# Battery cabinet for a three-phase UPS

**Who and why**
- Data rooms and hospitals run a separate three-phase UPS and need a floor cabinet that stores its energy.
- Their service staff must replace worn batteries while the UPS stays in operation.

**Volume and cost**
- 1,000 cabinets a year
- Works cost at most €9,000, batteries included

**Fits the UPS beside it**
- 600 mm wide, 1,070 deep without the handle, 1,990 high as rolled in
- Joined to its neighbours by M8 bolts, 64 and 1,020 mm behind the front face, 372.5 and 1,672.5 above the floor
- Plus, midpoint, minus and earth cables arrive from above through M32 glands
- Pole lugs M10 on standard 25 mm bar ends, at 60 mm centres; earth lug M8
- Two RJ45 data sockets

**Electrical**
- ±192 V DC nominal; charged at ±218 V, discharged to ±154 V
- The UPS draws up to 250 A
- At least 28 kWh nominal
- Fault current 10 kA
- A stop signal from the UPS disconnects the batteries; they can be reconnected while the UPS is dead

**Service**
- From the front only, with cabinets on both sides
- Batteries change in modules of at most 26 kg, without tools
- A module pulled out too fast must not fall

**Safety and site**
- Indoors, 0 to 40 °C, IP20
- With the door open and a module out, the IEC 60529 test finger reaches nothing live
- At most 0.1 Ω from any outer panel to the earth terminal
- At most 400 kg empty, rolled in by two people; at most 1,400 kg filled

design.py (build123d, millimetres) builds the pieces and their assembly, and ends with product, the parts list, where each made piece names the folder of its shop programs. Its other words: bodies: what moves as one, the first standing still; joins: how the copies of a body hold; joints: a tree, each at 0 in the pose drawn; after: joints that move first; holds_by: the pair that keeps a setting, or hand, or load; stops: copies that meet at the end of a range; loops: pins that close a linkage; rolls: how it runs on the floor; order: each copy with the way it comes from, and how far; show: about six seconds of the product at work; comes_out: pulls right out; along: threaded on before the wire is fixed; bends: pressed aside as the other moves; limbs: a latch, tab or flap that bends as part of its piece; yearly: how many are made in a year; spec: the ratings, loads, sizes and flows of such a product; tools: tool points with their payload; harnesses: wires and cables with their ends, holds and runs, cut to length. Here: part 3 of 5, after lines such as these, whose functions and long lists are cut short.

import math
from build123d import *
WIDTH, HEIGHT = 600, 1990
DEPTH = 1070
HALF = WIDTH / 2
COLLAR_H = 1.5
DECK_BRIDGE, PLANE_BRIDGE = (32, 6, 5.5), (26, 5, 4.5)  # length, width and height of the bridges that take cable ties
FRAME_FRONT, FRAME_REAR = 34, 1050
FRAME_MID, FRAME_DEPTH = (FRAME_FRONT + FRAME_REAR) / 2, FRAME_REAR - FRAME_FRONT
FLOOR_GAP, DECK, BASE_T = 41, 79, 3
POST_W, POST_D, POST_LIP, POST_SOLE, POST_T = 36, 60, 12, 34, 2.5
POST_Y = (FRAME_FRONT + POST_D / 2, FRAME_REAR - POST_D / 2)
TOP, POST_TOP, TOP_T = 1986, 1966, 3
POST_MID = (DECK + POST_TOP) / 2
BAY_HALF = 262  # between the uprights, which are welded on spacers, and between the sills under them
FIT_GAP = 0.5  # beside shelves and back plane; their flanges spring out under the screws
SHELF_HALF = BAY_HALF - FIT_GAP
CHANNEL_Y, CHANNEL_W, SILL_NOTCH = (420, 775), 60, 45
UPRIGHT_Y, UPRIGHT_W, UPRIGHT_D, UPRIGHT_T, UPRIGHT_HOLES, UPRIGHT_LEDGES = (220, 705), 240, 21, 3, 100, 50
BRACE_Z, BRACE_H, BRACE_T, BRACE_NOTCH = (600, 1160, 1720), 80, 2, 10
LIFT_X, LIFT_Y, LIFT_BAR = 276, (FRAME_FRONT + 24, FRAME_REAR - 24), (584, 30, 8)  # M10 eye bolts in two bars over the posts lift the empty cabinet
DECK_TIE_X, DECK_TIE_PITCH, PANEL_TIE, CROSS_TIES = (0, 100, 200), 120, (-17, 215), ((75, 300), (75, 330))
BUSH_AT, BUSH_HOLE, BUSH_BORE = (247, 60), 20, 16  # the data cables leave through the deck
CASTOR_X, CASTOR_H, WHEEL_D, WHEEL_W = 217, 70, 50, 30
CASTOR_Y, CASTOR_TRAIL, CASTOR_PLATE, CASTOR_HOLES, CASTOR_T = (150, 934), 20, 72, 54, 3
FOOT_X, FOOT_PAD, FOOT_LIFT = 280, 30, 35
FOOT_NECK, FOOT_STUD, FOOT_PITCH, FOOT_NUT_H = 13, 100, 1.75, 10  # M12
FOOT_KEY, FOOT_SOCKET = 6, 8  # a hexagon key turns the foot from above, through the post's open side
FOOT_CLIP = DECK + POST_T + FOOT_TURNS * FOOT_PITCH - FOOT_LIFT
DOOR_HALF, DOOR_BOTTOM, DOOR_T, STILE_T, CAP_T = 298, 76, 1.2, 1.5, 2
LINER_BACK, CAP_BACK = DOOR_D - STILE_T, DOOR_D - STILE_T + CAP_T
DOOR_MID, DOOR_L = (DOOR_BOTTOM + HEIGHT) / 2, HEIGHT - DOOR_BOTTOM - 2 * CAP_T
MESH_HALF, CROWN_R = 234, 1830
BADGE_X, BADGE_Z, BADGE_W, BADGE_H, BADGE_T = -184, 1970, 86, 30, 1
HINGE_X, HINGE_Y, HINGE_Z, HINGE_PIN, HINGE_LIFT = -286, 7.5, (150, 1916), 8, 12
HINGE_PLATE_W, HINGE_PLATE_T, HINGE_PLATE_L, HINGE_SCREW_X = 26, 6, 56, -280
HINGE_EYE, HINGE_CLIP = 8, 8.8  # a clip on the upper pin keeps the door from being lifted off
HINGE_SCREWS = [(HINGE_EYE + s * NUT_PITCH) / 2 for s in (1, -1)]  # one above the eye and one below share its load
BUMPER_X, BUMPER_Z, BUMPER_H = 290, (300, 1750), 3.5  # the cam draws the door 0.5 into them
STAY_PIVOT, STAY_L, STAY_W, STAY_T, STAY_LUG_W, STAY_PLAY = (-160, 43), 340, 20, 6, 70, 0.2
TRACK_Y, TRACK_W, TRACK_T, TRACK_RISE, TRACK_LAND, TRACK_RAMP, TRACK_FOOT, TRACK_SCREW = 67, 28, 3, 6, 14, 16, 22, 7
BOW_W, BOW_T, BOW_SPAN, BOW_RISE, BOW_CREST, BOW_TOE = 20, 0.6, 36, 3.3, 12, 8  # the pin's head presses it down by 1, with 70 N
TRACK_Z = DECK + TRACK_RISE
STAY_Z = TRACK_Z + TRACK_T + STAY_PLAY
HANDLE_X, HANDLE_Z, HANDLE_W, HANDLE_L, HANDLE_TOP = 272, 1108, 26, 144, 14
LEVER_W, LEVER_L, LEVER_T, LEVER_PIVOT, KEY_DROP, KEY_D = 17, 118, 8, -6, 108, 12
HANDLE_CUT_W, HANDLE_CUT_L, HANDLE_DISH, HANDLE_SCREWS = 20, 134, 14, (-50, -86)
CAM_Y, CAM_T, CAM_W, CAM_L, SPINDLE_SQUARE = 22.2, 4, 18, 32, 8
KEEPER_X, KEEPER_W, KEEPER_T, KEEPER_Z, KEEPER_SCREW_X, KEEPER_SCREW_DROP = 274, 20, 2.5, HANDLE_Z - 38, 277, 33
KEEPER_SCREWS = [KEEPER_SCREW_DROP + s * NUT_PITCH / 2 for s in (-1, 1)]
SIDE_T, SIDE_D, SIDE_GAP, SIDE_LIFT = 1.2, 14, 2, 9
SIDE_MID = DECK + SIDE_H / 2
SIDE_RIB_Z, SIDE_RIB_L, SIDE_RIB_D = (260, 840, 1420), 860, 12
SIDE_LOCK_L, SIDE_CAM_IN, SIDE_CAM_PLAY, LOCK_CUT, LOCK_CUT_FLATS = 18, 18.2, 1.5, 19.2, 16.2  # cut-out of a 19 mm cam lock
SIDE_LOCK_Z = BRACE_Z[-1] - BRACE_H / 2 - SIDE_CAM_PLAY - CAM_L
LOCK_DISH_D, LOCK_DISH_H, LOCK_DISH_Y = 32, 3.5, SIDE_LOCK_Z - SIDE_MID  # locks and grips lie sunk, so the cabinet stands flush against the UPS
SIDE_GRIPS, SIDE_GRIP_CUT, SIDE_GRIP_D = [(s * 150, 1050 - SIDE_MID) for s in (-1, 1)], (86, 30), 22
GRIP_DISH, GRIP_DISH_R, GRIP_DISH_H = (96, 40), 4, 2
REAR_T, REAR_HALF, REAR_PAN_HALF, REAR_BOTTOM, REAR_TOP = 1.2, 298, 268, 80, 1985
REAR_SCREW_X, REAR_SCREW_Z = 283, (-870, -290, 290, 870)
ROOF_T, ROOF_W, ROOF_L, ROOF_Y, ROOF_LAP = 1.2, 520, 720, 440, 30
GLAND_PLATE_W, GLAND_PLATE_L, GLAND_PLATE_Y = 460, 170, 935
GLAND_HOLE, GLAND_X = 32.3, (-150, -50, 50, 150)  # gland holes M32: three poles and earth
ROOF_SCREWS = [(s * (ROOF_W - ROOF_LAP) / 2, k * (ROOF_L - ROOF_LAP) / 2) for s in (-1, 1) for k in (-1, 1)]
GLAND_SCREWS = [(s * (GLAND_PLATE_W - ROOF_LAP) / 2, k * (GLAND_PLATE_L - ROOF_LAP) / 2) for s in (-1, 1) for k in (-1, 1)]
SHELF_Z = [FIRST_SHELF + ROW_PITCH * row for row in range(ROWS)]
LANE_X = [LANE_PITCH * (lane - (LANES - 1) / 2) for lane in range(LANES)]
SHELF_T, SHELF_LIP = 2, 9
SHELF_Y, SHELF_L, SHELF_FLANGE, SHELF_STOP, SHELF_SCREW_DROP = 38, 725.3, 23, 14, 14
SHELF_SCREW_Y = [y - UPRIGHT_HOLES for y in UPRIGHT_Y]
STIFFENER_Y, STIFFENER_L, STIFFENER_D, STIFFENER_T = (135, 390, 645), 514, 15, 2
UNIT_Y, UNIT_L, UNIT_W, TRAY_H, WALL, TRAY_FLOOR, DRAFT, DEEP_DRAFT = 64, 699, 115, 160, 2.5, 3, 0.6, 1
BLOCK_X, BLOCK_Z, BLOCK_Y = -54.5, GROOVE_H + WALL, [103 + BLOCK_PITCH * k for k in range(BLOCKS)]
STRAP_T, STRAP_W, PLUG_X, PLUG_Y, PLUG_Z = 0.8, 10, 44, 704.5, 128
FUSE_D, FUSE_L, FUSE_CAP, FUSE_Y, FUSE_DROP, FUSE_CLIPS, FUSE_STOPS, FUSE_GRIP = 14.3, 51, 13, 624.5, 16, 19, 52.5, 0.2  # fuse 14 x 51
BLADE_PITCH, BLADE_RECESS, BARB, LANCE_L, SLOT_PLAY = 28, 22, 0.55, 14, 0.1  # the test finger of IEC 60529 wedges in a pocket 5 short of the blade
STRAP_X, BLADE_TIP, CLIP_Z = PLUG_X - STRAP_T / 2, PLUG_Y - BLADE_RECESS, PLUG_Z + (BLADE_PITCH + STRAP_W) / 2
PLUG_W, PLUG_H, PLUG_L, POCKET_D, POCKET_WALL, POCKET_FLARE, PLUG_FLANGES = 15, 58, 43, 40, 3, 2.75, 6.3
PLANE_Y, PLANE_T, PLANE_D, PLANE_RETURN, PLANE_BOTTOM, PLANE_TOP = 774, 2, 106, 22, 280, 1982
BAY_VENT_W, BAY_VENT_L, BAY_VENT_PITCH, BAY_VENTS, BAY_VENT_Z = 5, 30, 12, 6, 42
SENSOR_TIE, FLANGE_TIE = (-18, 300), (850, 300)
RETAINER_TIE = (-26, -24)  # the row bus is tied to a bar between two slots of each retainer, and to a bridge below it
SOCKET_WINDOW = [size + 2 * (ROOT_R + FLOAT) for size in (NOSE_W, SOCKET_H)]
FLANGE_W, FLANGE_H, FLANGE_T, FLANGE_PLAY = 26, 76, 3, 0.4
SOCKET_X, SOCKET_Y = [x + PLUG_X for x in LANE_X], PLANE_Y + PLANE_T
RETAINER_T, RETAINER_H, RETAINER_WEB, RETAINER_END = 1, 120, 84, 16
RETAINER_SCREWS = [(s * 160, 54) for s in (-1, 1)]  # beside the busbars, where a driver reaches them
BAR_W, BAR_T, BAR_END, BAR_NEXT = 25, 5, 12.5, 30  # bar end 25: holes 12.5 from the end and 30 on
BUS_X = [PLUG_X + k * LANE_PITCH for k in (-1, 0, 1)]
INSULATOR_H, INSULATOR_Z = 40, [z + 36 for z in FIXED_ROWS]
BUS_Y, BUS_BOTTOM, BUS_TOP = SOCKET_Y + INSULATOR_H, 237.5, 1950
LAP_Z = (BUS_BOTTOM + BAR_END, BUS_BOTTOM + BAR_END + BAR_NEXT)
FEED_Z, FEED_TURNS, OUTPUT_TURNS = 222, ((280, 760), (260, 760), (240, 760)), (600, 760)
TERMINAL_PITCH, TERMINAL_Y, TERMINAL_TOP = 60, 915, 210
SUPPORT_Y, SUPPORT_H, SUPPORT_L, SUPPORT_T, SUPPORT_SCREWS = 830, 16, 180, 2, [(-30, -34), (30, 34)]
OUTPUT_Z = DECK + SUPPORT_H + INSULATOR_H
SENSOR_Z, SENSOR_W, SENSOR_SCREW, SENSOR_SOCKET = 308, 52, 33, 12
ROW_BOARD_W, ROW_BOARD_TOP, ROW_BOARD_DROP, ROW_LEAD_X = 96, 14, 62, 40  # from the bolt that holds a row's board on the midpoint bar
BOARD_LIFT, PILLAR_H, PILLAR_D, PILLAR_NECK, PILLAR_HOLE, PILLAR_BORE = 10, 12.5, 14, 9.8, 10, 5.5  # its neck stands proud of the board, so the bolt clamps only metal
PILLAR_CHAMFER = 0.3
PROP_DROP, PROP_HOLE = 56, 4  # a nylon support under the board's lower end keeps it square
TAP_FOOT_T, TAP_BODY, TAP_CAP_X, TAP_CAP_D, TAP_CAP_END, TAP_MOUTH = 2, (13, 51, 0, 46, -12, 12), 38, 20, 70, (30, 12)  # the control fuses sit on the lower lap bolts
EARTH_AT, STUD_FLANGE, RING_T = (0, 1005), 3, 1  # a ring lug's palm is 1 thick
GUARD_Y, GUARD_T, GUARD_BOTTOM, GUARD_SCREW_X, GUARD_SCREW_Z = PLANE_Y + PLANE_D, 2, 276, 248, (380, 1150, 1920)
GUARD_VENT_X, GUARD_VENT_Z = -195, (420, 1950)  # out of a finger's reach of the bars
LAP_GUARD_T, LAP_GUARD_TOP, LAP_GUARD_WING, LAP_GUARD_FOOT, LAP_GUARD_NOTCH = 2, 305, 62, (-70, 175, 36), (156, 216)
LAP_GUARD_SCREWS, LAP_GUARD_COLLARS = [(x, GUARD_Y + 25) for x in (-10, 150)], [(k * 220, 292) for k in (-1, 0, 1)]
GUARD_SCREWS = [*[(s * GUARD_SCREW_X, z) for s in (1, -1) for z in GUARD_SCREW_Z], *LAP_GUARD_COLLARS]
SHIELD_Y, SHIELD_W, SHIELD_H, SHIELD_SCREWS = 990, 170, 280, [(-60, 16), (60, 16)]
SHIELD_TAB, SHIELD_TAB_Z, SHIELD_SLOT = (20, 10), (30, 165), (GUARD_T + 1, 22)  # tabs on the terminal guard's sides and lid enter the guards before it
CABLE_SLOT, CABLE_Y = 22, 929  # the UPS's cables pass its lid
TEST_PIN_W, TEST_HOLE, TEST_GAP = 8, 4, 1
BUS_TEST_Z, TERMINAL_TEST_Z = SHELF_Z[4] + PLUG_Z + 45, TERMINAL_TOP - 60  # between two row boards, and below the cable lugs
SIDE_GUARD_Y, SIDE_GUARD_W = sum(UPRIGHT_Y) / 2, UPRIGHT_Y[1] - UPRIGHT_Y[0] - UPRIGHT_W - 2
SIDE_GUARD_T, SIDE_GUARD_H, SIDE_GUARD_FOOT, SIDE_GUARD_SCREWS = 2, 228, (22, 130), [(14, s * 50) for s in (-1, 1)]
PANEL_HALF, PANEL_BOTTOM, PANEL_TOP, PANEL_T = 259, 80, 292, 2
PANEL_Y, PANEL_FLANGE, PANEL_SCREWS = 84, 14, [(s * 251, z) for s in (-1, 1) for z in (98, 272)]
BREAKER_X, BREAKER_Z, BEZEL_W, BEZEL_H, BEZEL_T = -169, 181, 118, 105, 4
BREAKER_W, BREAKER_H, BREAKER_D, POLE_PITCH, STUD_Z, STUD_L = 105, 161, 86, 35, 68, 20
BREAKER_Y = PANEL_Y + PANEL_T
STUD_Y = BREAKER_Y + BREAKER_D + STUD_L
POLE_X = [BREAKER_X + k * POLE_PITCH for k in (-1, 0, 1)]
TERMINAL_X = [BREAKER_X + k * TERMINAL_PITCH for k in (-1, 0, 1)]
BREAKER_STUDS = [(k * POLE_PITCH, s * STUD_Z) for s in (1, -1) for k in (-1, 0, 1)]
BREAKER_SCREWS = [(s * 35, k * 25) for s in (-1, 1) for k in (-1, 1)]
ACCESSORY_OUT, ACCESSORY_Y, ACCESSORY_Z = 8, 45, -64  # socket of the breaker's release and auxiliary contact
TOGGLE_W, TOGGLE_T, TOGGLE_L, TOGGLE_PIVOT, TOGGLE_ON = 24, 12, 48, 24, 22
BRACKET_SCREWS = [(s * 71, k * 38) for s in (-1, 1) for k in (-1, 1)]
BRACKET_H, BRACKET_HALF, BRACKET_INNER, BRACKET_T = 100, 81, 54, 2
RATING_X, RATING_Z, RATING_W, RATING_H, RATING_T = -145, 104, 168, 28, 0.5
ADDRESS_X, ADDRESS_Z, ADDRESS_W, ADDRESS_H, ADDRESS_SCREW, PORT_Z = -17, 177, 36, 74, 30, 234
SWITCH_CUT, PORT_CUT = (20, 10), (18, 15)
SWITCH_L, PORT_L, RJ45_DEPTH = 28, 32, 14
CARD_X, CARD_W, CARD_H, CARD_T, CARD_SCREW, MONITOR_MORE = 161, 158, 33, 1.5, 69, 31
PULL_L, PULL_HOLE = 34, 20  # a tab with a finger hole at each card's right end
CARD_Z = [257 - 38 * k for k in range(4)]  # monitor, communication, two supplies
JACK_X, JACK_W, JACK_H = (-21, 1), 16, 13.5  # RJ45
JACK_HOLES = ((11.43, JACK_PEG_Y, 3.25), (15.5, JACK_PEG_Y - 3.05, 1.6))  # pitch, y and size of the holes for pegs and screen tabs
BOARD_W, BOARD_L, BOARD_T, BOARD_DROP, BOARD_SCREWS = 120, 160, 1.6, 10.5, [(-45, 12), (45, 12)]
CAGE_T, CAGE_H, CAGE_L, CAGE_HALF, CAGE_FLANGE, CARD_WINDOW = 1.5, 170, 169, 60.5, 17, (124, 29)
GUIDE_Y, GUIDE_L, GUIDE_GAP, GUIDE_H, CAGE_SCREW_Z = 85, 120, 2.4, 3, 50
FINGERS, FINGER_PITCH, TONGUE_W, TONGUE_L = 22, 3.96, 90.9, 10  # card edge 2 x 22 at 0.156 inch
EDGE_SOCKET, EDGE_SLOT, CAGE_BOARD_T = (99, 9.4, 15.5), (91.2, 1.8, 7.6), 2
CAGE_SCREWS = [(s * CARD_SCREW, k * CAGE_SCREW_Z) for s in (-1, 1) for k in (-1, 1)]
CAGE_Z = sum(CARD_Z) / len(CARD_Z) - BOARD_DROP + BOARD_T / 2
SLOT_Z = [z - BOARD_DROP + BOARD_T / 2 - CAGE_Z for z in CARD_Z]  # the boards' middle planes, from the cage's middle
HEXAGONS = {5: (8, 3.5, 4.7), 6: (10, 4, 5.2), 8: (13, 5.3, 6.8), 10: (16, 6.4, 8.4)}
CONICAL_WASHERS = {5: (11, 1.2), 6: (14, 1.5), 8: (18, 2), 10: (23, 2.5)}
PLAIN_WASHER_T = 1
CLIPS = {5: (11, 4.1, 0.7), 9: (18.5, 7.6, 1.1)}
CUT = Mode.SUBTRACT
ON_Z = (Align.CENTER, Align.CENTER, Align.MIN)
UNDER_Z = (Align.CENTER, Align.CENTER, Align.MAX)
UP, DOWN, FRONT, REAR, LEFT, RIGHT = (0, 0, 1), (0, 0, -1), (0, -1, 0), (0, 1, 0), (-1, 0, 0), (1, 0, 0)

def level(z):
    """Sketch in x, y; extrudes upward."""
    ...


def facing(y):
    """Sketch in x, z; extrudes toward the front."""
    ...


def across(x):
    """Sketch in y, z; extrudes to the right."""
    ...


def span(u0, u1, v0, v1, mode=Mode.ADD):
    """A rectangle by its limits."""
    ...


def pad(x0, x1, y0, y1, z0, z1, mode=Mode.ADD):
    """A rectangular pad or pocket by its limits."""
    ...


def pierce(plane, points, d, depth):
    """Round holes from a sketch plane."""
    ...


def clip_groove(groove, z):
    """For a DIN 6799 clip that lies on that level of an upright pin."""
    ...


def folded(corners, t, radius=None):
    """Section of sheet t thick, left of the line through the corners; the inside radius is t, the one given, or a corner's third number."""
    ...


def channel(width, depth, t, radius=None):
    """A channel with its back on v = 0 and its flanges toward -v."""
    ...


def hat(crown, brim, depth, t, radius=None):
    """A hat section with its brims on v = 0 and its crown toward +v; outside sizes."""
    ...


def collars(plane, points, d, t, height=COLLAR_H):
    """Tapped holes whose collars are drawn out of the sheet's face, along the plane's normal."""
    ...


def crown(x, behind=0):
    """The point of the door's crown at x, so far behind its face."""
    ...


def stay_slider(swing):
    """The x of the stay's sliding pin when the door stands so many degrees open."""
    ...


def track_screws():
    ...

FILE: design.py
def make_float_retainer():
    """Bridges the four flanges of a row, which slide under it."""
    rise, web, half = FLANGE_T + FLANGE_PLAY, RETAINER_WEB / 2, RETAINER_H / 2
    with BuildPart() as retainer:
        section = folded([(0, half), (0, web + 6), (rise, web), (rise, -web), (0, -web - 6), (0, -half)], RETAINER_T)
        extrude(Plane.YZ * section, LANE_X[-1] + RETAINER_END, both=True)
        with BuildSketch(facing(rise)):
            with Locations(*[(x, 0) for x in LANE_X]):
                Rectangle(*SOCKET_WINDOW)
            with Locations(RETAINER_TIE):
                with GridLocations(2 * PLANE_BRIDGE[1], 0, 2, 1):
                    Rectangle(PLANE_BRIDGE[1], 10)
        extrude(amount=-RETAINER_T, mode=CUT)
        pierce(Plane.XZ, RETAINER_SCREWS, 4.5, -RETAINER_T)
    return retainer.part


def make_busbar():
    """Its front face is y = 0; z is the height above the floor."""
    with BuildPart() as bar:
        pad(-BAR_W / 2, BAR_W / 2, 0, BAR_T, BUS_BOTTOM, BUS_TOP)
        pierce(Plane.XZ, [(0, z) for z in (*INSULATOR_Z, *LAP_Z)], 9, -BAR_T)
        pierce(Plane.XZ, [(0, z + PLUG_Z - drop) for z in SHELF_Z for drop in (0, PROP_DROP)], 5, -BAR_T)  # tapped M5 for lugs, or a row board's pillar and support
        pierce(Plane.XZ, [(0, BUS_TEST_Z)], 5, -BAR_T)  # tapped M5 for the test pin
    return bar.part


def link_bar(stud_z, run_z, turns, shift, riser_y, top, hole):
    """A bar from a breaker's stud (x = y = 0): a foot, a level run that steps aside by shift between the turns, and a riser with two holes."""
    length, (y0, y1) = riser_y - STUD_Y, (y - STUD_Y for y in turns)
    mitre, half, flat = BAR_W / 2 * math.tan(math.atan2(shift, y1 - y0) / 2), BAR_W / 2, 4 * BAR_T
    if stud_z > run_z:
        foot = [(0, stud_z + BAR_END), (0, run_z), (flat, run_z)]
    else:
        foot = [(BAR_T, stud_z - BAR_END), (BAR_T, run_z), (flat, run_z)]
    with BuildPart() as bar:
        extrude(Plane.YZ * folded(foot, BAR_T), half, both=True)
        with BuildSketch(level(run_z)):
            Polygon((half, flat), (half, y0 - mitre), (shift + half, y1 - mitre), (shift + half, length - flat),
                    (shift - half, length - flat), (shift - half, y1 + mitre), (-half, y0 + mitre), (-half, flat), align=None)
        extrude(amount=BAR_T)
        extrude(across(shift) * folded([(length - flat, run_z), (length + BAR_T, run_z), (length + BAR_T, top)], BAR_T), half, both=True)
        pierce(Plane.XZ, [(0, stud_z)], 9, -BAR_T)
        pierce(facing(length), [(shift, top - BAR_END), (shift, top - BAR_END - BAR_NEXT)], hole, -BAR_T)
        if stud_z < run_z:  # an output bar rests on an insulator
            pierce(level(run_z), [(shift, SUPPORT_Y - STUD_Y)], 9, BAR_T)
            pierce(facing(length), [(shift, TERMINAL_TEST_Z)], 5, -BAR_T)  # tapped M5 for the test pin
    return bar.part


def feed_bar(pole):
    return link_bar(BREAKER_Z + STUD_Z, FEED_Z, FEED_TURNS[pole], BUS_X[pole] - POLE_X[pole], BUS_Y + BAR_T, LAP_Z[1] + BAR_END, 9)


def output_bar(pole):
    return link_bar(BREAKER_Z - STUD_Z, OUTPUT_Z, OUTPUT_TURNS, TERMINAL_X[pole] - POLE_X[pole], TERMINAL_Y, TERMINAL_TOP, 11)  # bar end 25


def make_minus_feed_bar():
    return feed_bar(0)


def make_mid_feed_bar():
    return feed_bar(1)


def make_plus_feed_bar():
    return feed_bar(2)


def make_minus_output_bar():
    return output_bar(0)


def make_mid_output_bar():
    return output_bar(1)


def make_plus_output_bar():
    return output_bar(2)


def make_insulator():
    with BuildPart() as insulator:
        Cylinder(16, INSULATOR_H, align=ON_Z)
        with BuildSketch(level(12)):
            RegularPolygon(20, 8)
        extrude(amount=16)
        with Locations((0, 0, 0), (0, 0, INSULATOR_H)):
            Cylinder(8 / 2, 28, mode=CUT)
    return insulator.part


def make_terminal_support():
    with BuildPart() as support:
        extrude(Plane.YZ * hat(44, 20, SUPPORT_H, SUPPORT_T), SUPPORT_L / 2, both=True)
        pierce(level(SUPPORT_H), [(x - BREAKER_X, 0) for x in TERMINAL_X], 9, -SUPPORT_T)
        pierce(Plane.XY, SUPPORT_SCREWS, 6, SUPPORT_T)
    return support.part


def make_busbar_guard():
    """Closes the back plane's trough up to the top frame, and laps over the lap guard."""
    with BuildPart() as guard:
        with BuildSketch(Plane.XZ) as sheet:
            span(2 - BAY_HALF, BAY_HALF - 2, GUARD_BOTTOM, PLANE_TOP - 2)
            fillet(sheet.vertices(), 5)
            with Locations(*[(GUARD_VENT_X, z) for z in GUARD_VENT_Z]):
                with GridLocations(BAY_VENT_PITCH, 0, BAY_VENTS, 1):
                    SlotOverall(BAY_VENT_L, BAY_VENT_W, rotation=90, mode=CUT)
            with Locations((BREAKER_X, DECK + SHIELD_H - GUARD_T / 2)):
                with GridLocations(TERMINAL_PITCH, 0, 2, 1):
                    Rectangle(SHIELD_SLOT[1], 2 * GUARD_T + 1, mode=CUT)
        extrude(amount=-GUARD_T)
        pierce(Plane.XZ, GUARD_SCREWS, 7, -GUARD_T)  # room for the sheet to grow
        pierce(Plane.XZ, [(x, BUS_TEST_Z) for x in BUS_X], TEST_HOLE, -GUARD_T)
    return guard.part


def make_lap_guard():
    """Carries the back plane's trough on down to the deck. The control fuses' caps stand out through it, and the output bars leave by a notch
    under the terminal guard. Its rear face is y = 0; z is the height above the floor."""
    t, x, shoulder, tongue = LAP_GUARD_T, SHELF_HALF, PLANE_BOTTOM - 2, SHELF_HALF - PLANE_RETURN - 2
    (foot_from, foot_to, foot_l), root = LAP_GUARD_FOOT, DECK + 3 * t
    with BuildPart() as guard:
        extrude(level(DECK) * channel(2 * x, LAP_GUARD_WING, t), shoulder - DECK)
        pad(-tongue, tongue, -t, 0, shoulder, LAP_GUARD_TOP)
        with BuildSketch(Plane.XZ):
            span(foot_from - 5, foot_to + 5, DECK, root)  # bend reliefs
            with Locations((BREAKER_X, 0)):
                span(-LAP_GUARD_NOTCH[0] / 2, LAP_GUARD_NOTCH[0] / 2, DECK, LAP_GUARD_NOTCH[1])
                with Locations(*[(s * (SHIELD_W - GUARD_T) / 2, DECK + z) for s in (-1, 1) for z in SHIELD_TAB_Z]):
                    Rectangle(*SHIELD_SLOT)
            with Locations(*[(u + TAP_CAP_X, LAP_Z[0]) for u in BUS_X]):
                Circle(TAP_CAP_D / 2 + 2)
        extrude(amount=t, mode=CUT)
        extrude(across(foot_from) * folded([(-t, root), (-t, DECK), (foot_l, DECK)], t), foot_to - foot_from)
        pierce(level(DECK), [(u, y - GUARD_Y) for u, y in LAP_GUARD_SCREWS], 6, t)
        collars(facing(-t), LAP_GUARD_COLLARS, 4, t)  # tapped M4
    return guard.part


def make_terminal_guard():
    """A hood over the output terminals. It slides on from behind, the slots in its lid over the UPS's cables; the inside of its back is y = 0."""
    t, half, front = GUARD_T, SHIELD_W / 2, GUARD_Y + GUARD_T + FIT_GAP - SHIELD_Y
    eaves = SHIELD_H - 2 * t
    with BuildPart() as guard:
        extrude(Plane((0, t, 2 * t)) * channel(SHIELD_W, t - front, t), eaves - 2 * t)
        extrude(Plane.YZ * folded([(front, SHIELD_H - t), (0, SHIELD_H - t), (0, 0), (26, 0)], t), half - 2 * t, both=True)
        with BuildSketch(facing(front)):
            with Locations(*[(s * (half - t / 2), z) for s in (-1, 1) for z in SHIELD_TAB_Z]):
                Rectangle(t, SHIELD_TAB[0])
            with Locations(*[(s * TERMINAL_PITCH / 2, SHIELD_H - t / 2) for s in (-1, 1)]):
                Rectangle(SHIELD_TAB[0], t)
        extrude(amount=SHIELD_TAB[1])
        with BuildSketch(level(SHIELD_H)):
            with Locations(*[(x - BREAKER_X, front) for x in TERMINAL_X]):
                SlotCenterToCenter(2 * (CABLE_Y - SHIELD_Y - front), CABLE_SLOT, rotation=90)
        extrude(amount=-t, mode=CUT)
        pierce(Plane.XY, SHIELD_SCREWS, 6, t)
        pierce(Plane.XZ, [(x - BREAKER_X, TERMINAL_TEST_Z - DECK) for x in TERMINAL_X], TEST_HOLE, -t)
    return guard.part


def make_side_guard():
    """Shuts the gap between two uprights under the first shelf, which backs its upper edge; its inner face is x = 0."""
    t, (reach, length) = SIDE_GUARD_T, SIDE_GUARD_FOOT
    with BuildPart() as guard:
        with BuildSketch(Plane.YZ) as sheet:
            span(-SIDE_GUARD_W / 2, SIDE_GUARD_W / 2, FIT_GAP, SIDE_GUARD_H)
            fillet(sheet.vertices(), 3)
            span(-length / 2 - t, length / 2 + t, 0, 3 * t, CUT)  # bend reliefs
        extrude(amount=t)
        extrude(Plane.XZ * folded([(0, 3 * t), (0, 0), (reach, 0)], t), length / 2, both=True)
        pierce(Plane.XY, SIDE_GUARD_SCREWS, 6, t)
    return guard.part


def xh_socket(face, pins):
    """The mouth of a JST XH header, its row along the plane's x."""
    with Locations(face):
        Box(2.5 * (pins + 1), 5.9, 5.2, align=UNDER_Z, mode=CUT)


def make_current_sensor():
    """Its foot is on the back plane (y = 0), its window round a busbar."""
    with BuildPart() as sensor:
        with BuildSketch():
            span(-SENSOR_W / 2, SENSOR_W / 2, 0, INSULATOR_H + 20)
            span(-SENSOR_SCREW - 6, SENSOR_SCREW + 6, 0, 3)
            span(-BAR_W / 2 - 1, BAR_W / 2 + 1, INSULATOR_H - 1, INSULATOR_H + BAR_T + 1, CUT)
        extrude(amount=9, both=True)
        pierce(Plane.XZ, [(s * SENSOR_SCREW, 0) for s in (-1, 1)], 4.5, -3)
        xh_socket(Plane((SENSOR_W / 2, SENSOR_SOCKET, 0), UP, RIGHT), 3)
    return sensor.part


def make_row_board():
    """Both halves of a row reach the midpoint bar through it; it senses their currents and the air that leaves the bay."""
    with BuildPart() as board:
        with BuildSketch() as outline:
            span(-ROW_BOARD_W / 2, ROW_BOARD_W / 2, -ROW_BOARD_DROP, ROW_BOARD_TOP)
            fillet(outline.vertices(), 3)
        extrude(amount=BOARD_T)
        pierce(Plane.XY, [(0, 0)], PILLAR_HOLE, BOARD_T)
        pierce(Plane.XY, [(0, -PROP_DROP)], PROP_HOLE, BOARD_T)
        pierce(Plane.XY, [(s * ROW_LEAD_X, 0) for s in (-1, 1)], 4.4, BOARD_T)
    return board.part


def make_board_pillar():
    """Soldered into a row board; it carries the row's current to the midpoint bar (z = 0), and holds the board clear of it."""
    with BuildPart() as pillar:
        Cylinder(PILLAR_D / 2, BOARD_LIFT, align=ON_Z)
        Cylinder(PILLAR_NECK / 2, PILLAR_H, align=ON_Z)
        chamfer(pillar.edges().group_by(Axis.Z)[-1] + pillar.edges().group_by(Axis.Z)[0], PILLAR_CHAMFER)
        Hole(PILLAR_BORE / 2)
    return pillar.part


def make_board_support():
    """Its stud is screwed into the bar (z = 0); a split barb snaps through the board."""
    r, top = PROP_HOLE / 2 - 0.05, BOARD_LIFT + BOARD_T + 0.1
    with BuildPart() as support:
        with BuildSketch():
            RegularPolygon(8 / 2, 6, major_radius=False)
        extrude(amount=BOARD_LIFT)
        Cylinder(5 / 2, BAR_T, align=UNDER_Z)
        with BuildSketch(Plane.XZ):
            Polygon((0, BOARD_LIFT), (r, BOARD_LIFT), (r, top), (r + 0.45, top), (r - 0.6, top + 4), (0, top + 4), align=None)
        revolve(axis=Axis.Z)
        pad(-0.6, 0.6, -PROP_HOLE, PROP_HOLE, BOARD_LIFT - 3, top + 4, CUT)
    return support.part


def make_test_pin(length):
    """Its stud is screwed into a bar (z = 0); its solid end stands behind a test hole in a guard."""
    with BuildPart() as pin:
        with BuildSketch():
            RegularPolygon(TEST_PIN_W / 2, 6, major_radius=False)
        extrude(amount=length)
        Cylinder(5 / 2, BAR_T, align=UNDER_Z)
    return pin.part


def make_control_fuse_holder():
    """A fused tap. Its copper foot lies under a lap nut (y = 0), so no wire is without a fuse; the fuse comes out with the insulated cap."""
    with BuildPart() as holder:
        with BuildSketch(Plane.XZ):
            Circle(10)
            span(0, TAP_BODY[0], -10, 10)
            Circle(8.4 / 2, mode=CUT)
        extrude(amount=-TAP_FOOT_T)
        pad(*TAP_BODY)
        with BuildSketch(facing(TAP_BODY[3])):
            with Locations((TAP_CAP_X, 0)):
                Circle(TAP_CAP_D / 2)
        extrude(amount=TAP_BODY[3] - TAP_CAP_END)
        chamfer(holder.edges().group_by(Axis.Y)[-1], 1.5)
        with Locations((*TAP_MOUTH, TAP_BODY[4])):  # the spring terminal's mouth
            Box(5, 5, 10, align=ON_Z, mode=CUT)
    return holder.part


# ---------------------------------------------------------------- bottom panel, breaker and cards

def card_screws(card):
    return (-CARD_SCREW - (MONITOR_MORE if card == 0 else 0), CARD_SCREW)


def make_bottom_panel():
    """Its face is y = 0; z is the height above the floor."""
    with BuildPart() as panel:
        extrude(Plane.YZ * folded([(PANEL_FLANGE, PANEL_TOP), (0, PANEL_TOP), (0, PANEL_BOTTOM), (PANEL_FLANGE, PANEL_BOTTOM)], PANEL_T), PANEL_HALF, both=True)
        with BuildSketch(Plane.XZ):
            with Locations((BREAKER_X, BREAKER_Z)):
                Rectangle(BEZEL_W + 2, BEZEL_H + 2)
                with Locations(*BRACKET_SCREWS):
                    Circle(5.5 / 2)
            with Locations(*[(CARD_X, z) for z in CARD_Z]):
                Rectangle(*CARD_WINDOW)
            with Locations((ADDRESS_X, ADDRESS_Z)):
                Rectangle(ADDRESS_W - 10, ADDRESS_H - 30)
            with Locations((ADDRESS_X, PORT_Z)):
                Rectangle(*PORT_CUT)
            with Locations(*PANEL_SCREWS):
                Circle(6 / 2)
        extrude(amount=-PANEL_T, mode=CUT)
        screws = [*[(CARD_X + x, z) for card, z in enumerate(CARD_Z) for x in card_screws(card)], *[(ADDRESS_X, ADDRESS_Z + s * ADDRESS_SCREW) for s in (-1, 1)]]
        collars(facing(PANEL_T), screws, 4, PANEL_T, -COLLAR_H)  # tapped M4
    return panel.part


def make_rating_plate():
    with BuildPart() as plate:
        with BuildSketch(Plane.XZ):
            RectangleRounded(RATING_W, RATING_H, 2)
        extrude(amount=RATING_T)
    return plate.part


def make_breaker_bracket():
    outer = BRACKET_INNER + BRACKET_T
    with BuildPart() as bracket:
        extrude(hat(2 * outer, BRACKET_HALF - outer, BREAKER_D + BRACKET_T, BRACKET_T), BRACKET_H / 2, both=True)
        collars(facing(BRACKET_T), BRACKET_SCREWS, 5, BRACKET_T, -COLLAR_H)
        pierce(facing(BREAKER_D), BREAKER_SCREWS, 5.5, -BRACKET_T)
    return bracket.part


def make_breaker_case():
    """The front of its body is y = 0."""
    with BuildPart() as case:
        with BuildSketch(Plane.XZ):
            RectangleRounded(BREAKER_W, BREAKER_H, 3)
        extrude(amount=-BREAKER_D)
        with BuildSketch(Plane.XZ):
            RectangleRounded(BEZEL_W, BEZEL_H, 3)
        extrude(amount=BEZEL_T)
        chamfer(case.edges().group_by(Axis.Y)[0], 1)
        pad(-15.5, 15.5, -BEZEL_T, -1, -24, 27, CUT)  # the toggle's well
        pad(-TOGGLE_W / 2 - 0.2, TOGGLE_W / 2 + 0.2, -1, TOGGLE_PIVOT + 8, -17, 17, CUT)
        pierce(across(-TOGGLE_W / 2 - 5), [(TOGGLE_PIVOT, 0)], 6.1, TOGGLE_W + 10)
        pad(-14, 14, -BEZEL_T, 0.6 - BEZEL_T, 29, 35, CUT)  # position window
        with BuildSketch(facing(-BEZEL_T)):  # trip button
            with Locations((-11, -31)):
                Circle(4)
        extrude(amount=1)
        with BuildSketch(level(BREAKER_H / 2)):  # the arc chutes vent upward, behind the panel
            with Locations((0, BREAKER_D / 2)):
                with GridLocations(POLE_PITCH, 8, 3, 4):
                    Rectangle(22, 4)
        extrude(amount=-3, mode=CUT)
        pierce(facing(BREAKER_D), BREAKER_SCREWS, 5, 12)
        with Locations(Plane((BREAKER_W / 2 + ACCESSORY_OUT, ACCESSORY_Y, ACCESSORY_Z), REAR, RIGHT)):  # Micro-Fit 2 x 2
            Box(10, 10, ACCESSORY_OUT, align=UNDER_Z)
            Box(7.1, 7.1, 6.2, align=UNDER_Z, mode=CUT)
    return case.part


def make_breaker_terminals():
    with BuildPart() as studs:
        with BuildSketch(facing(BREAKER_D)):
            with Locations(*BREAKER_STUDS):
                Circle(8)
        extrude(amount=-STUD_L)
        pierce(facing(BREAKER_D + STUD_L), BREAKER_STUDS, 8, 16)
    return studs.part


def make_breaker_toggle():
    with BuildPart() as toggle:
        with BuildSketch(Plane.YZ):
            with Locations(((TOGGLE_T / 2 - TOGGLE_L) / 2, 0)):
                RectangleRounded(TOGGLE_L + TOGGLE_T / 2, TOGGLE_T, 4)
        extrude(amount=TOGGLE_W / 2, both=True)
        Cylinder(3, TOGGLE_W + 9, rotation=(0, 90, 0))
    return toggle.part


def make_address_plate():
    with BuildPart() as plate:
        with BuildSketch(Plane.XZ):
            RectangleRounded(ADDRESS_W, ADDRESS_H, 2)
            Rectangle(*SWITCH_CUT, mode=CUT)
        extrude(amount=CARD_T)
        pierce(Plane.XZ, [(0, s * ADDRESS_SCREW) for s in (-1, 1)], 4.5, CARD_T)
    return plate.part


def snap_in(cut, sheet, depth):
    """Bezel, body and two barbs of a fitting that snaps into a sheet whose face is y = 0."""
    x, z = cut[0] / 2 - 0.05, cut[1] / 2 - 0.05
    pad(-x - 1.5, x + 1.5, -2, 0, -z - 1.2, z + 1.2)
    pad(-x, x, 0, depth, -z, z)
    with BuildSketch() as barbs:
        Polygon((-x - 0.5, sheet + 0.1), (x + 0.5, sheet + 0.1), (x, sheet + 6), (-x, sheet + 6), align=None)
    extrude(barbs.sketch, 2.5, both=True)


def make_address_switch():
    with BuildPart() as switch:
        snap_in(SWITCH_CUT, CARD_T, SWITCH_L)
        xh_socket(Plane((0, SWITCH_L, 0), RIGHT, REAR), 5)
        pad(-3, 3, -2, -1, -3.5, 3.5, CUT)  # the number's window, between two push keys
        for s in (-1, 1):
            pad(s * 5.5, s * 9, -4, -2, -3, 3)
    return switch.part


def rj45_mouth(y, z):
    pad(-5.9, 5.9, y, y + RJ45_DEPTH, z - 4.5, z + 2.4, CUT)
    pad(-3.1, 3.1, y, y + RJ45_DEPTH, z + 2.4, z + 5, CUT)


def make_service_port():
    with BuildPart() as port:
        snap_in(PORT_CUT, PANEL_T, PORT_L)
        rj45_mouth(-2, 0)
        rj45_mouth(PORT_L - RJ45_DEPTH, 0)
    return port.part


def make_data_jack():
    with BuildPart() as jack:
        pad(-JACK_W / 2, JACK_W / 2, 0, 21, 0, JACK_H)
        rj45_mouth(0, JACK_H / 2)
    return jack.part


def card_plate(card, jacks=()):
    """A card's face plate, its back on y = 0, with two tabs folded in under the board and one folded out to pull it by."""
    left, right = card_screws(card)
    edge = CARD_W / 2 - CARD_SCREW
    with BuildPart() as plate:
        with BuildSketch(Plane.XZ) as face:
            span(left - edge, right, -CARD_H / 2, CARD_H / 2)
            fillet(face.vertices().group_by(Axis.X)[0], 2)
            for x, _ in BOARD_SCREWS:
                span(x - 5 - CARD_T, x + 5 + CARD_T, -CARD_H / 2, 2 * CARD_T - BOARD_DROP, CUT)
            with Locations(*[(x, BOARD_T - BOARD_DROP + JACK_H / 2) for x in jacks]):
                if jacks:
                    Rectangle(JACK_W + 0.6, JACK_H + 0.6, mode=CUT)
        extrude(amount=CARD_T)
        extrude(folded([(right + edge, -PULL_L), (right + edge, 0), (right, 0)], CARD_T), CARD_H / 2, both=True)
        fillet(plate.edges().filter_by(Axis.X).group_by(Axis.Y)[0], 6)
        pierce(across(right + edge), [(PULL_HOLE / 2 + 5 - PULL_L, 0)], PULL_HOLE, -CARD_T)
        for x, y in BOARD_SCREWS:
            under = -BOARD_DROP - CARD_T
            extrude(across(x) * folded([(-CARD_T, 2 * CARD_T - BOARD_DROP), (-CARD_T, under), (PANEL_T + y + 5, under)], CARD_T), 5, both=True)
        pierce(level(-BOARD_DROP), [(x, PANEL_T + y) for x, y in BOARD_SCREWS], 3, -CARD_T)  # tapped M3
        pierce(Plane.XZ, [(left, 0), (right, 0)], 4.5, CARD_T)
    return plate.part


def make_monitor_plate():
    return card_plate(0)


def make_communication_plate():
    return card_plate(1, JACK_X)


def make_supply_plate():
    return card_plate(2)


def card_board(jacks=()):
    """The bare board, from the middle of its front edge; its tongue carries the fingers."""
    shoulder = BOARD_L - TONGUE_L
    with BuildPart() as board:
        with BuildSketch() as outline:
            span(-BOARD_W / 2, BOARD_W / 2, 0, shoulder)
            chamfer(outline.vertices().group_by(Axis.Y)[-1], 2)
            span(-TONGUE_W / 2, TONGUE_W / 2, shoulder, BOARD_L)
            chamfer(outline.vertices().group_by(Axis.Y)[-1], 1)
            fillet(outline.vertices().filter_by_position(Axis.Y, shoulder - 1, shoulder + 1).sort_by(Axis.X)[1:3], 1)
        extrude(amount=BOARD_T)
        pierce(Plane.XY, BOARD_SCREWS, 3.2, BOARD_T)
        for pitch, y, d in JACK_HOLES if jacks else ():
            pierce(Plane.XY, [(x + s * pitch / 2, y) for x in jacks for s in (-1, 1)], d, BOARD_T)
    return board.part


def make_monitor_board():
    return card_board()


def make_communication_board():
    return card_board(JACK_X)


def make_supply_board():
    return card_board()


def make_cage_board():
    """Closes the card cage: the cards' sockets hang under it, the harnesses plug in on top"""
    with BuildPart() as board:
        with BuildSketch():
            RectangleRounded(2 * (CAGE_HALF + CAGE_FLANGE), CAGE_H, 3)
        extrude(amount=CAGE_BOARD_T)
        pierce(Plane.XY, CAGE_SCREWS, 3.2, CAGE_BOARD_T)
    return board.part


def make_card_socket():
    with BuildPart() as socket:
        Box(*EDGE_SOCKET, align=UNDER_Z)
        with Locations((0, 0, -EDGE_SOCKET[2])):
            Box(*EDGE_SLOT, align=ON_Z, mode=CUT)
        chamfer(socket.faces().sort_by(Axis.Z)[0].inner_wires()[0].edges(), 1)
    return socket.part

def make_card_cage_side():
    """The right wall (inner face x = 0) and, turned over, the left; four pairs of lips guide the cards into the sockets behind."""
    screw = CARD_SCREW - CAGE_HALF
    with BuildPart() as side:
        extrude(folded([(CAGE_FLANGE, CAGE_L), (0, CAGE_L), (0, 0), (CAGE_FLANGE, 0)], CAGE_T, 0.8), CAGE_H / 2, both=True)
        for near, far, depth, mode in ((0, CAGE_T, -GUIDE_H, Mode.ADD), (CAGE_T, CAGE_T + GUIDE_H, CAGE_T, CUT)):
            with BuildSketch(Plane.YZ):
                with Locations(*[(GUIDE_Y, z) for z in SLOT_Z]):
                    for s in (-1, 1):
                        span(-GUIDE_L / 2, GUIDE_L / 2, s * (GUIDE_GAP / 2 + near), s * (GUIDE_GAP / 2 + far))
            extrude(amount=depth, mode=mode)
        pierce(Plane.XZ, [(screw, s * (z - CAGE_Z)) for z in CARD_Z for s in (-1, 1)], 6.3, -CAGE_T)  # the panel's collars locate it
        pierce(facing(CAGE_L), [(screw, s * CAGE_SCREW_Z) for s in (-1, 1)], 3, CAGE_T)  # tapped M3
    return side.part


# ---------------------------------------------------------------- castors, feet and fasteners

def make_castor_plate():
    with BuildPart() as plate:
        with BuildSketch():
            RectangleRounded(CASTOR_PLATE, CASTOR_PLATE, 7)
            with GridLocations(CASTOR_HOLES, CASTOR_HOLES, 2, 2):
                Circle(8.5 / 2, mode=CUT)
        extrude(amount=-CASTOR_T)
        with BuildSketch(Plane.XZ):  # upper race and riveted king pin
            Polygon((0, -CASTOR_T), (0, -16), (8, -16), (8, -13.6), (5, -13.6), (5, -7), (22, -7), (18, -CASTOR_T), align=None)
        revolve(axis=Axis.Z)
    return plate.part


def make_castor_fork():
    axle, inner = WHEEL_D / 2 - CASTOR_H, WHEEL_W / 2 + 0.3
    with BuildPart() as fork:
        with BuildSketch(Plane.YZ):
            Polygon((-24, -11), (-CASTOR_TRAIL - 9, axle), (-CASTOR_TRAIL + 6, axle - 6), (22, -18), (22, -11), align=None)
            with Locations((-CASTOR_TRAIL, axle)):
                Circle(9.5)
        extrude(amount=inner + 2.5, both=True)
        pad(-inner, inner, -WHEEL_D, WHEEL_D, -CASTOR_H, -13.5, CUT)
        with Locations((0, 0, -7)):
            Cylinder(23, 4, align=UNDER_Z)  # lower race
            Cylinder(5.1, 7, align=UNDER_Z, mode=CUT)
        with Locations((0, -CASTOR_TRAIL, axle)):
            Cylinder(5, 2 * inner + 7, rotation=(0, 90, 0))
    return fork.part


def make_castor_wheel():
    with BuildPart() as wheel:
        Cylinder(WHEEL_D / 2, WHEEL_W, rotation=(0, 90, 0))
        fillet(wheel.edges().filter_by(GeomType.CIRCLE), 3)
        Cylinder(5.1, WHEEL_W, rotation=(0, 90, 0), mode=CUT)
    return wheel.part


def make_levelling_foot():
    with BuildPart() as foot:
        Cylinder(FOOT_PAD / 2, 6, align=ON_Z)
        chamfer(foot.edges().filter_by(GeomType.CIRCLE), 1.5)
        with BuildSketch():
            RegularPolygon(17 / 2, 6, major_radius=False)
        extrude(amount=FOOT_NECK)
        Cylinder(12 / 2, FOOT_NECK + FOOT_STUD, align=ON_Z)
        clip_groove(9, FOOT_CLIP)
        with BuildSketch(level(FOOT_NECK + FOOT_STUD)):
            RegularPolygon(FOOT_KEY / 2, 6, major_radius=False)
        extrude(amount=-FOOT_SOCKET, mode=CUT)
    return foot.part


def make_clip(groove):
    outside, mouth, t = CLIPS[groove]
    with BuildPart() as clip:
        with BuildSketch():
            Circle(outside / 2)
            Circle(groove / 2, mode=CUT)
            span(0, outside, -mouth / 2, mouth / 2, CUT)
        extrude(amount=t)
    return clip.part


def make_nut(d, flats, height):
    with BuildPart() as nut:
        with BuildSketch():
            RegularPolygon(flats / 2, 6, major_radius=False)
            Circle(d / 2, mode=CUT)
        extrude(amount=height)
    return nut.part


def make_hex_bolt(d, length):
    flats, head, _ = HEXAGONS[d]
    with BuildPart() as bolt:
        with BuildSketch():
            RegularPolygon(flats / 2, 6, major_radius=False)
        extrude(amount=head)
        Cylinder(d / 2, length, align=UNDER_Z)
    return bolt.part


def make_washer_bolt(d, length):
    """With a captive conical washer, pressed flat, whose underside is z = 0."""
    outside, t = CONICAL_WASHERS[d]
    with BuildPart() as bolt:
        Cylinder(outside / 2, t, align=ON_Z)
        with Locations((0, 0, t)):
            add(make_hex_bolt(d, length))
    return bolt.part


def make_washer_nut(d):
    (outside, t), (flats, _, height) = CONICAL_WASHERS[d], HEXAGONS[d]
    with BuildPart() as nut:
        Cylinder(outside / 2, t, align=ON_Z)
        with BuildSketch(level(t)):
            RegularPolygon(flats / 2, 6, major_radius=False)
        extrude(amount=height)
        Hole(d / 2)
    return nut.part


def make_washer_screw(d, length):
    """With a captive plain washer of three diameters, whose underside is z = 0."""
    with BuildPart() as screw:
        Cylinder(3 * d / 2, PLAIN_WASHER_T, align=ON_Z)
        with Locations((0, 0, PLAIN_WASHER_T)):
            add(make_pan_screw(d, length))
    return screw.part


def make_pan_screw(d, length):
    head, height = {2.9: (5.5, 2.4), 3: (5.6, 2.4), 3.5: (6.6, 2.9), 4: (8, 3.1), 5: (9.5, 3.7)}[d]  # ISO 7045
    with BuildPart() as screw:
        Cylinder(head / 2, height, align=ON_Z)
        chamfer(screw.edges().group_by(Axis.Z)[-1], height / 2)
        Cylinder(d / 2, length, align=UNDER_Z)
        with BuildSketch(level(height)):  # cross recess
            Rectangle(d, d / 5)
            Rectangle(d / 5, d)
        extrude(amount=-height / 2, mode=CUT)
    return screw.part


def make_button_screw(d, length):
    head, height, key = {5: (9.5, 2.75, 3), 6: (10.5, 3.3, 4)}[d]  # ISO 7380
    with BuildPart() as screw:
        with BuildSketch(Plane.XZ):
            Polygon((0, -length), (d / 2, -length), (d / 2, 0), (head / 2, 0), (0.45 * head, 0.4 * height), (0.62 * key, height), (0, height), align=None)
        revolve(axis=Axis.Z)
        with BuildSketch(level(height)):
            RegularPolygon(key / 2, 6, major_radius=False)
        extrude(amount=-2, mode=CUT)
    return screw.part


def make_flange_screw(length):
    with BuildPart() as screw:  # ISO 7380-2 M5
        add(make_button_screw(5, length))
        with BuildSketch():
            Circle(11.8 / 2)
            Circle(5 / 2, mode=CUT)
        extrude(amount=1)
    return screw.part


def make_weld_stud(d, length, flange):
    with BuildPart() as stud:
        Cylinder(flange / 2, STUD_FLANGE, align=ON_Z)
        Cylinder(d / 2, length, align=ON_Z)
    return stud.part


# ---------------------------------------------------------------- places

def seat(x, y, z, out):
    """A fastener on a face, its head toward out."""
    return Location(Plane((x, y, z), z_dir=out))


def placed(piece, name):
    return [place * piece for place in AT[name]]


SIDES = (1, -1)
ABOUT = {1: Rot(0, 0, 0), -1: Rot(0, 0, 180)}
UNITS = [Pos(x, UNIT_Y, z) for z in SHELF_Z for x in LANE_X]
SHELVES = [Pos(0, SHELF_Y, z) for z in SHELF_Z]
SOCKETS = [Pos(x, SOCKET_Y, z + PLUG_Z) for z in SHELF_Z for x in SOCKET_X]
PILLARS = [Location(Plane((BUS_X[1], BUS_Y + BAR_T, z + PLUG_Z), LEFT, REAR)) for z in SHELF_Z]
SIDE_GUARDS = [Pos(s * BAY_HALF, SIDE_GUARD_Y, DECK) * ABOUT[s] for s in SIDES]
CASTORS = [Pos(s * CASTOR_X, y, CASTOR_H) * ABOUT[end] for y, end in zip(CASTOR_Y, SIDES) for s in SIDES]
FEET = [(s * FOOT_X, y) for y in POST_Y for s in SIDES]
STILES = ("Lock stile", "Hinge stile", "Lock stile liner", "Hinge stile liner")
HANDLE = Pos(HANDLE_X, 0, HANDLE_Z)
SIDE_PANELS = [Location(Plane((s * HALF, FRAME_MID, SIDE_MID), (0, s, 0), (s, 0, 0))) for s in SIDES]
SIDE_LOCKS = [Location(Plane((s * (HALF - LOCK_DISH_H), FRAME_MID, SIDE_LOCK_Z), UP, (s, 0, 0))) for s in SIDES]
CAMS = [HANDLE * Pos(0, CAM_Y, 0), *[Location(Plane((s * (HALF - LOCK_DISH_H - SIDE_CAM_IN), FRAME_MID, SIDE_LOCK_Z), (0, -s, 0), DOWN)) for s in SIDES]]
STAY_PINS = [Vector(*STAY_PIVOT, STAY_Z), Vector(stay_slider(0), TRACK_Y, STAY_Z)]
TIE_POSTS = [Pos(SENSOR_TIE[0], SOCKET_Y + 10, DECK), Pos(PANEL_TIE[0] + 4, 165, DECK) * Rot(0, 0, -90), Pos(DECK_TIE_X[1], SOCKET_Y + 10, DECK)]
CAGE_BOARD = Location(Plane((CARD_X, BREAKER_Y + CAGE_L, CAGE_Z), LEFT, REAR))
# Earth bonds: the stud on a door or panel, then its stud on the frame; each with its place, its way out and what it is welded to
BONDS = [((-250, LINER_BACK, 150), REAR, "Hinge stile liner-1"), ((POST_T - HALF, POST_Y[0], 200), RIGHT, "Hinge post-1"),
         *[stud for s, rib in zip(SIDES, ("Side stiffener-1", "Side stiffener-4"))
           for stud in (((s * (HALF - SIDE_T - SIDE_RIB_D), FRAME_MID, SIDE_RIB_Z[0]), (-s, 0, 0), rib), ((s * 275, 570, DECK), UP, "Base pan-1"))],
         ((40, BREAKER_Y, 200), REAR, "Bottom panel-1"), ((40, 225, DECK), UP, "Base pan-1"),
         ((210, DEPTH - REAR_T, 150), FRONT, "Rear panel-1"), ((90, 1020, DECK), UP, "Base pan-1"),
         ((0, GLAND_PLATE_Y + 35, TOP), DOWN, "Gland plate-1"), ((0, LIFT_Y[1], TOP - TOP_T - LIFT_BAR[2]), DOWN, "Lifting bar-2")]

AT = {
    "Base pan": [Pos(0, FRAME_MID, DECK)],
    "Plinth": [Pos(0, FRAME_FRONT, FLOOR_GAP)],
    "Base sill": [Pos(0, FRAME_MID, DECK) * ABOUT[s] for s in SIDES],
    "Base channel": [Pos(0, y, FLOOR_GAP) * Rot(180, 0, 0) for y in CHANNEL_Y],
    "Castor bar": [Pos(0, y, DECK - BASE_T) for y in CASTOR_Y],
    "Foot nut": [seat(x, y, DECK - BASE_T, DOWN) for x, y in FEET],
    "Hinge post": [Pos(-HALF, POST_Y[0], POST_MID) * ABOUT[-1]],
    "Lock post": [Pos(HALF, POST_Y[0], POST_MID)],
    "Right rear post": [Pos(HALF, POST_Y[1], POST_MID)],
    "Left rear post": [Pos(-HALF, POST_Y[1], POST_MID) * ABOUT[-1]],
    "Side brace": [Pos(s * (BAY_HALF + UPRIGHT_D + BRACE_T), FRAME_MID, z) * Rot(0, 90 - 90 * s, 0) for s in SIDES for z in BRACE_Z],
    "Shelf upright": [Pos(s * BAY_HALF, y, DECK) * ABOUT[s] for s in SIDES for y in UPRIGHT_Y],
    "Top frame": [Pos(0, FRAME_MID, TOP)],
    "Top stiffener": [Pos(0, SHELF_Y + y, TOP - TOP_T) * Rot(180, 0, 0) for y in STIFFENER_Y],
    "Lifting bar": [Pos(0, y, TOP - TOP_T) for y in LIFT_Y],
    "Panel lug": [Pos(x, BREAKER_Y, z) * Rot(0, 180 * (x < 0), 0) for x, z in PANEL_SCREWS],
    "Nut plate": [*[Pos(HINGE_SCREW_X, FRAME_FRONT + POST_T, z + HINGE_EYE / 2) for z in HINGE_Z], Pos(KEEPER_SCREW_X, FRAME_FRONT + POST_T, KEEPER_Z - KEEPER_SCREW_DROP)],
    "Tie post": TIE_POSTS,
    "Cable bush": [Pos(*BUSH_AT, DECK)],
    "Earth stud": [Pos(*EARTH_AT, DECK)],
    "Earth nut": [Pos(*EARTH_AT, DECK + STUD_FLANGE)],
    "Bond stud": [seat(*at, out) for at, out, _ in BONDS],
    "Bond nut": [seat(*at, out) * Pos(0, 0, STUD_FLANGE + RING_T) for at, out, _ in BONDS],
    "Castor plate": CASTORS,
    "Castor fork": CASTORS,
    "Castor wheel": [c * Pos(0, -CASTOR_TRAIL, WHEEL_D / 2 - CASTOR_H) for c in CASTORS],
    "Castor bolt": [c * seat(s * CASTOR_HOLES / 2, k * CASTOR_HOLES / 2, -CASTOR_T, DOWN) for c in CASTORS for s in SIDES for k in SIDES],
    "Levelling foot": [Pos(x, y, FOOT_LIFT) for x, y in FEET],
    "Foot clip": [Pos(x, y, FOOT_LIFT + FOOT_CLIP) * Rot(0, 0, 180 * (x < 0)) for x, y in FEET],

    **{name: [Pos(0, 0, DOOR_MID)] for name in ("Door mesh", *STILES)},
    "Badge": [Location((*crown(BADGE_X), BADGE_Z), math.degrees(math.asin(BADGE_X / CROWN_R)))],
    "Door cap": [Pos(0, 0, HEIGHT), Pos(0, 0, DOOR_BOTTOM) * Rot(0, 180, 0)],
    "Hinge eye leaf": [Pos(HINGE_X, HINGE_Y, z) for z in HINGE_Z],
    "Hinge pin leaf": [Pos(HINGE_X, HINGE_Y, z) for z in HINGE_Z],
    "Hinge clip": [Pos(HINGE_X, HINGE_Y, HINGE_Z[-1] + HINGE_CLIP) * Rot(0, 0, -45)],
    "Hinge screw": [seat(HINGE_SCREW_X, FRAME_FRONT - HINGE_PLATE_T, z + dz, FRONT) for z in HINGE_Z for dz in HINGE_SCREWS],
    **{name: [HANDLE] for name in ("Handle housing", "Handle clamp", "Handle spindle", "Handle lever")},
    "Handle lock": [HANDLE * Pos(0, 0, -KEY_DROP)],
    "Handle screw": [HANDLE * seat(0, HANDLE_DISH + 2, z, REAR) for z in HANDLE_SCREWS],
    "Lock cam": CAMS,
    "Cam screw": [cam * seat(0, CAM_T, 0, REAR) for cam in CAMS],
    "Door keeper": [Pos(KEEPER_X, FRAME_FRONT, KEEPER_Z)],
    "Keeper screw": [seat(KEEPER_SCREW_X, FRAME_FRONT - KEEPER_T, KEEPER_Z - dz, FRONT) for dz in KEEPER_SCREWS],
    "Door bumper": [seat(BUMPER_X, FRAME_FRONT, z, REAR) for z in BUMPER_Z],
    "Stay lug": [Pos(*STAY_PIVOT, TRACK_Z)],
    "Stay link": [Location(Plane(STAY_PINS[0], STAY_PINS[1] - STAY_PINS[0], UP))],
    "Stay pin": [Pos(at) for at in STAY_PINS],
    **{name: [Pos(0, TRACK_Y, DECK)] for name in ("Stay track", "Stay catch")},
    "Track screw": [Pos(x, TRACK_Y, DECK + TRACK_T + under) for x, under in zip(track_screws(), (BOW_T, 0))],

    "Side panel": SIDE_PANELS,
    "Side grip": [panel * Pos(*at, -GRIP_DISH_H) for panel in SIDE_PANELS for at in SIDE_GRIPS],
    "Side stiffener": [Location(Plane((s * (HALF - SIDE_T), FRAME_MID, z), REAR, (-s, 0, 0))) for s in SIDES for z in SIDE_RIB_Z],
    "Side lock barrel": SIDE_LOCKS,
    "Side lock plug": SIDE_LOCKS,
    "Side lock nut": [lock * Pos(0, 0, -SIDE_T - 3) for lock in SIDE_LOCKS],
    "Rear panel": [Pos(0, FRAME_REAR, (REAR_TOP + REAR_BOTTOM) / 2)],
    "Rear screw": [seat(s * REAR_SCREW_X, FRAME_REAR + REAR_T, POST_MID + z, REAR) for s in SIDES for z in REAR_SCREW_Z],
    "Roof": [Pos(0, ROOF_Y, TOP)],
    "Gland plate": [Pos(0, GLAND_PLATE_Y, TOP)],
    "Roof screw": [Pos(x, mid + y, TOP + ROOF_T) for mid, screws in ((ROOF_Y, ROOF_SCREWS), (GLAND_PLATE_Y, GLAND_SCREWS)) for x, y in screws],
    "Blanking plug": [Pos(x, GLAND_PLATE_Y, TOP + ROOF_T) for x in GLAND_X],

    "Shelf": SHELVES,
    "Shelf stiffener": [shelf * Pos(0, y, -SHELF_T) * Rot(180, 0, 0) for shelf in SHELVES for y in STIFFENER_Y],
    "Latch spring": SHELVES,
    "Latch pawl": [shelf * Pos(x, 0, 0) for shelf in SHELVES for x in LANE_X],
    "Shelf screw": [seat(s * (SHELF_HALF - SHELF_T), y, z - SHELF_SCREW_DROP, (-s, 0, 0)) for z in SHELF_Z for s in SIDES for y in SHELF_SCREW_Y],

    "Unit tray": UNITS,
    "Battery block": [unit * Pos(BLOCK_X, y, BLOCK_Z) for unit in UNITS for y in BLOCK_Y],
    "Minus strap": [unit * Pos(STRAP_X, PLUG_Y - PLUG_L, PLUG_Z - BLADE_PITCH / 2) for unit in UNITS],
    "Fuse strap": [unit * Pos(STRAP_X, FUSE_Y - FUSE_CLIPS, CLIP_Z) for unit in UNITS],
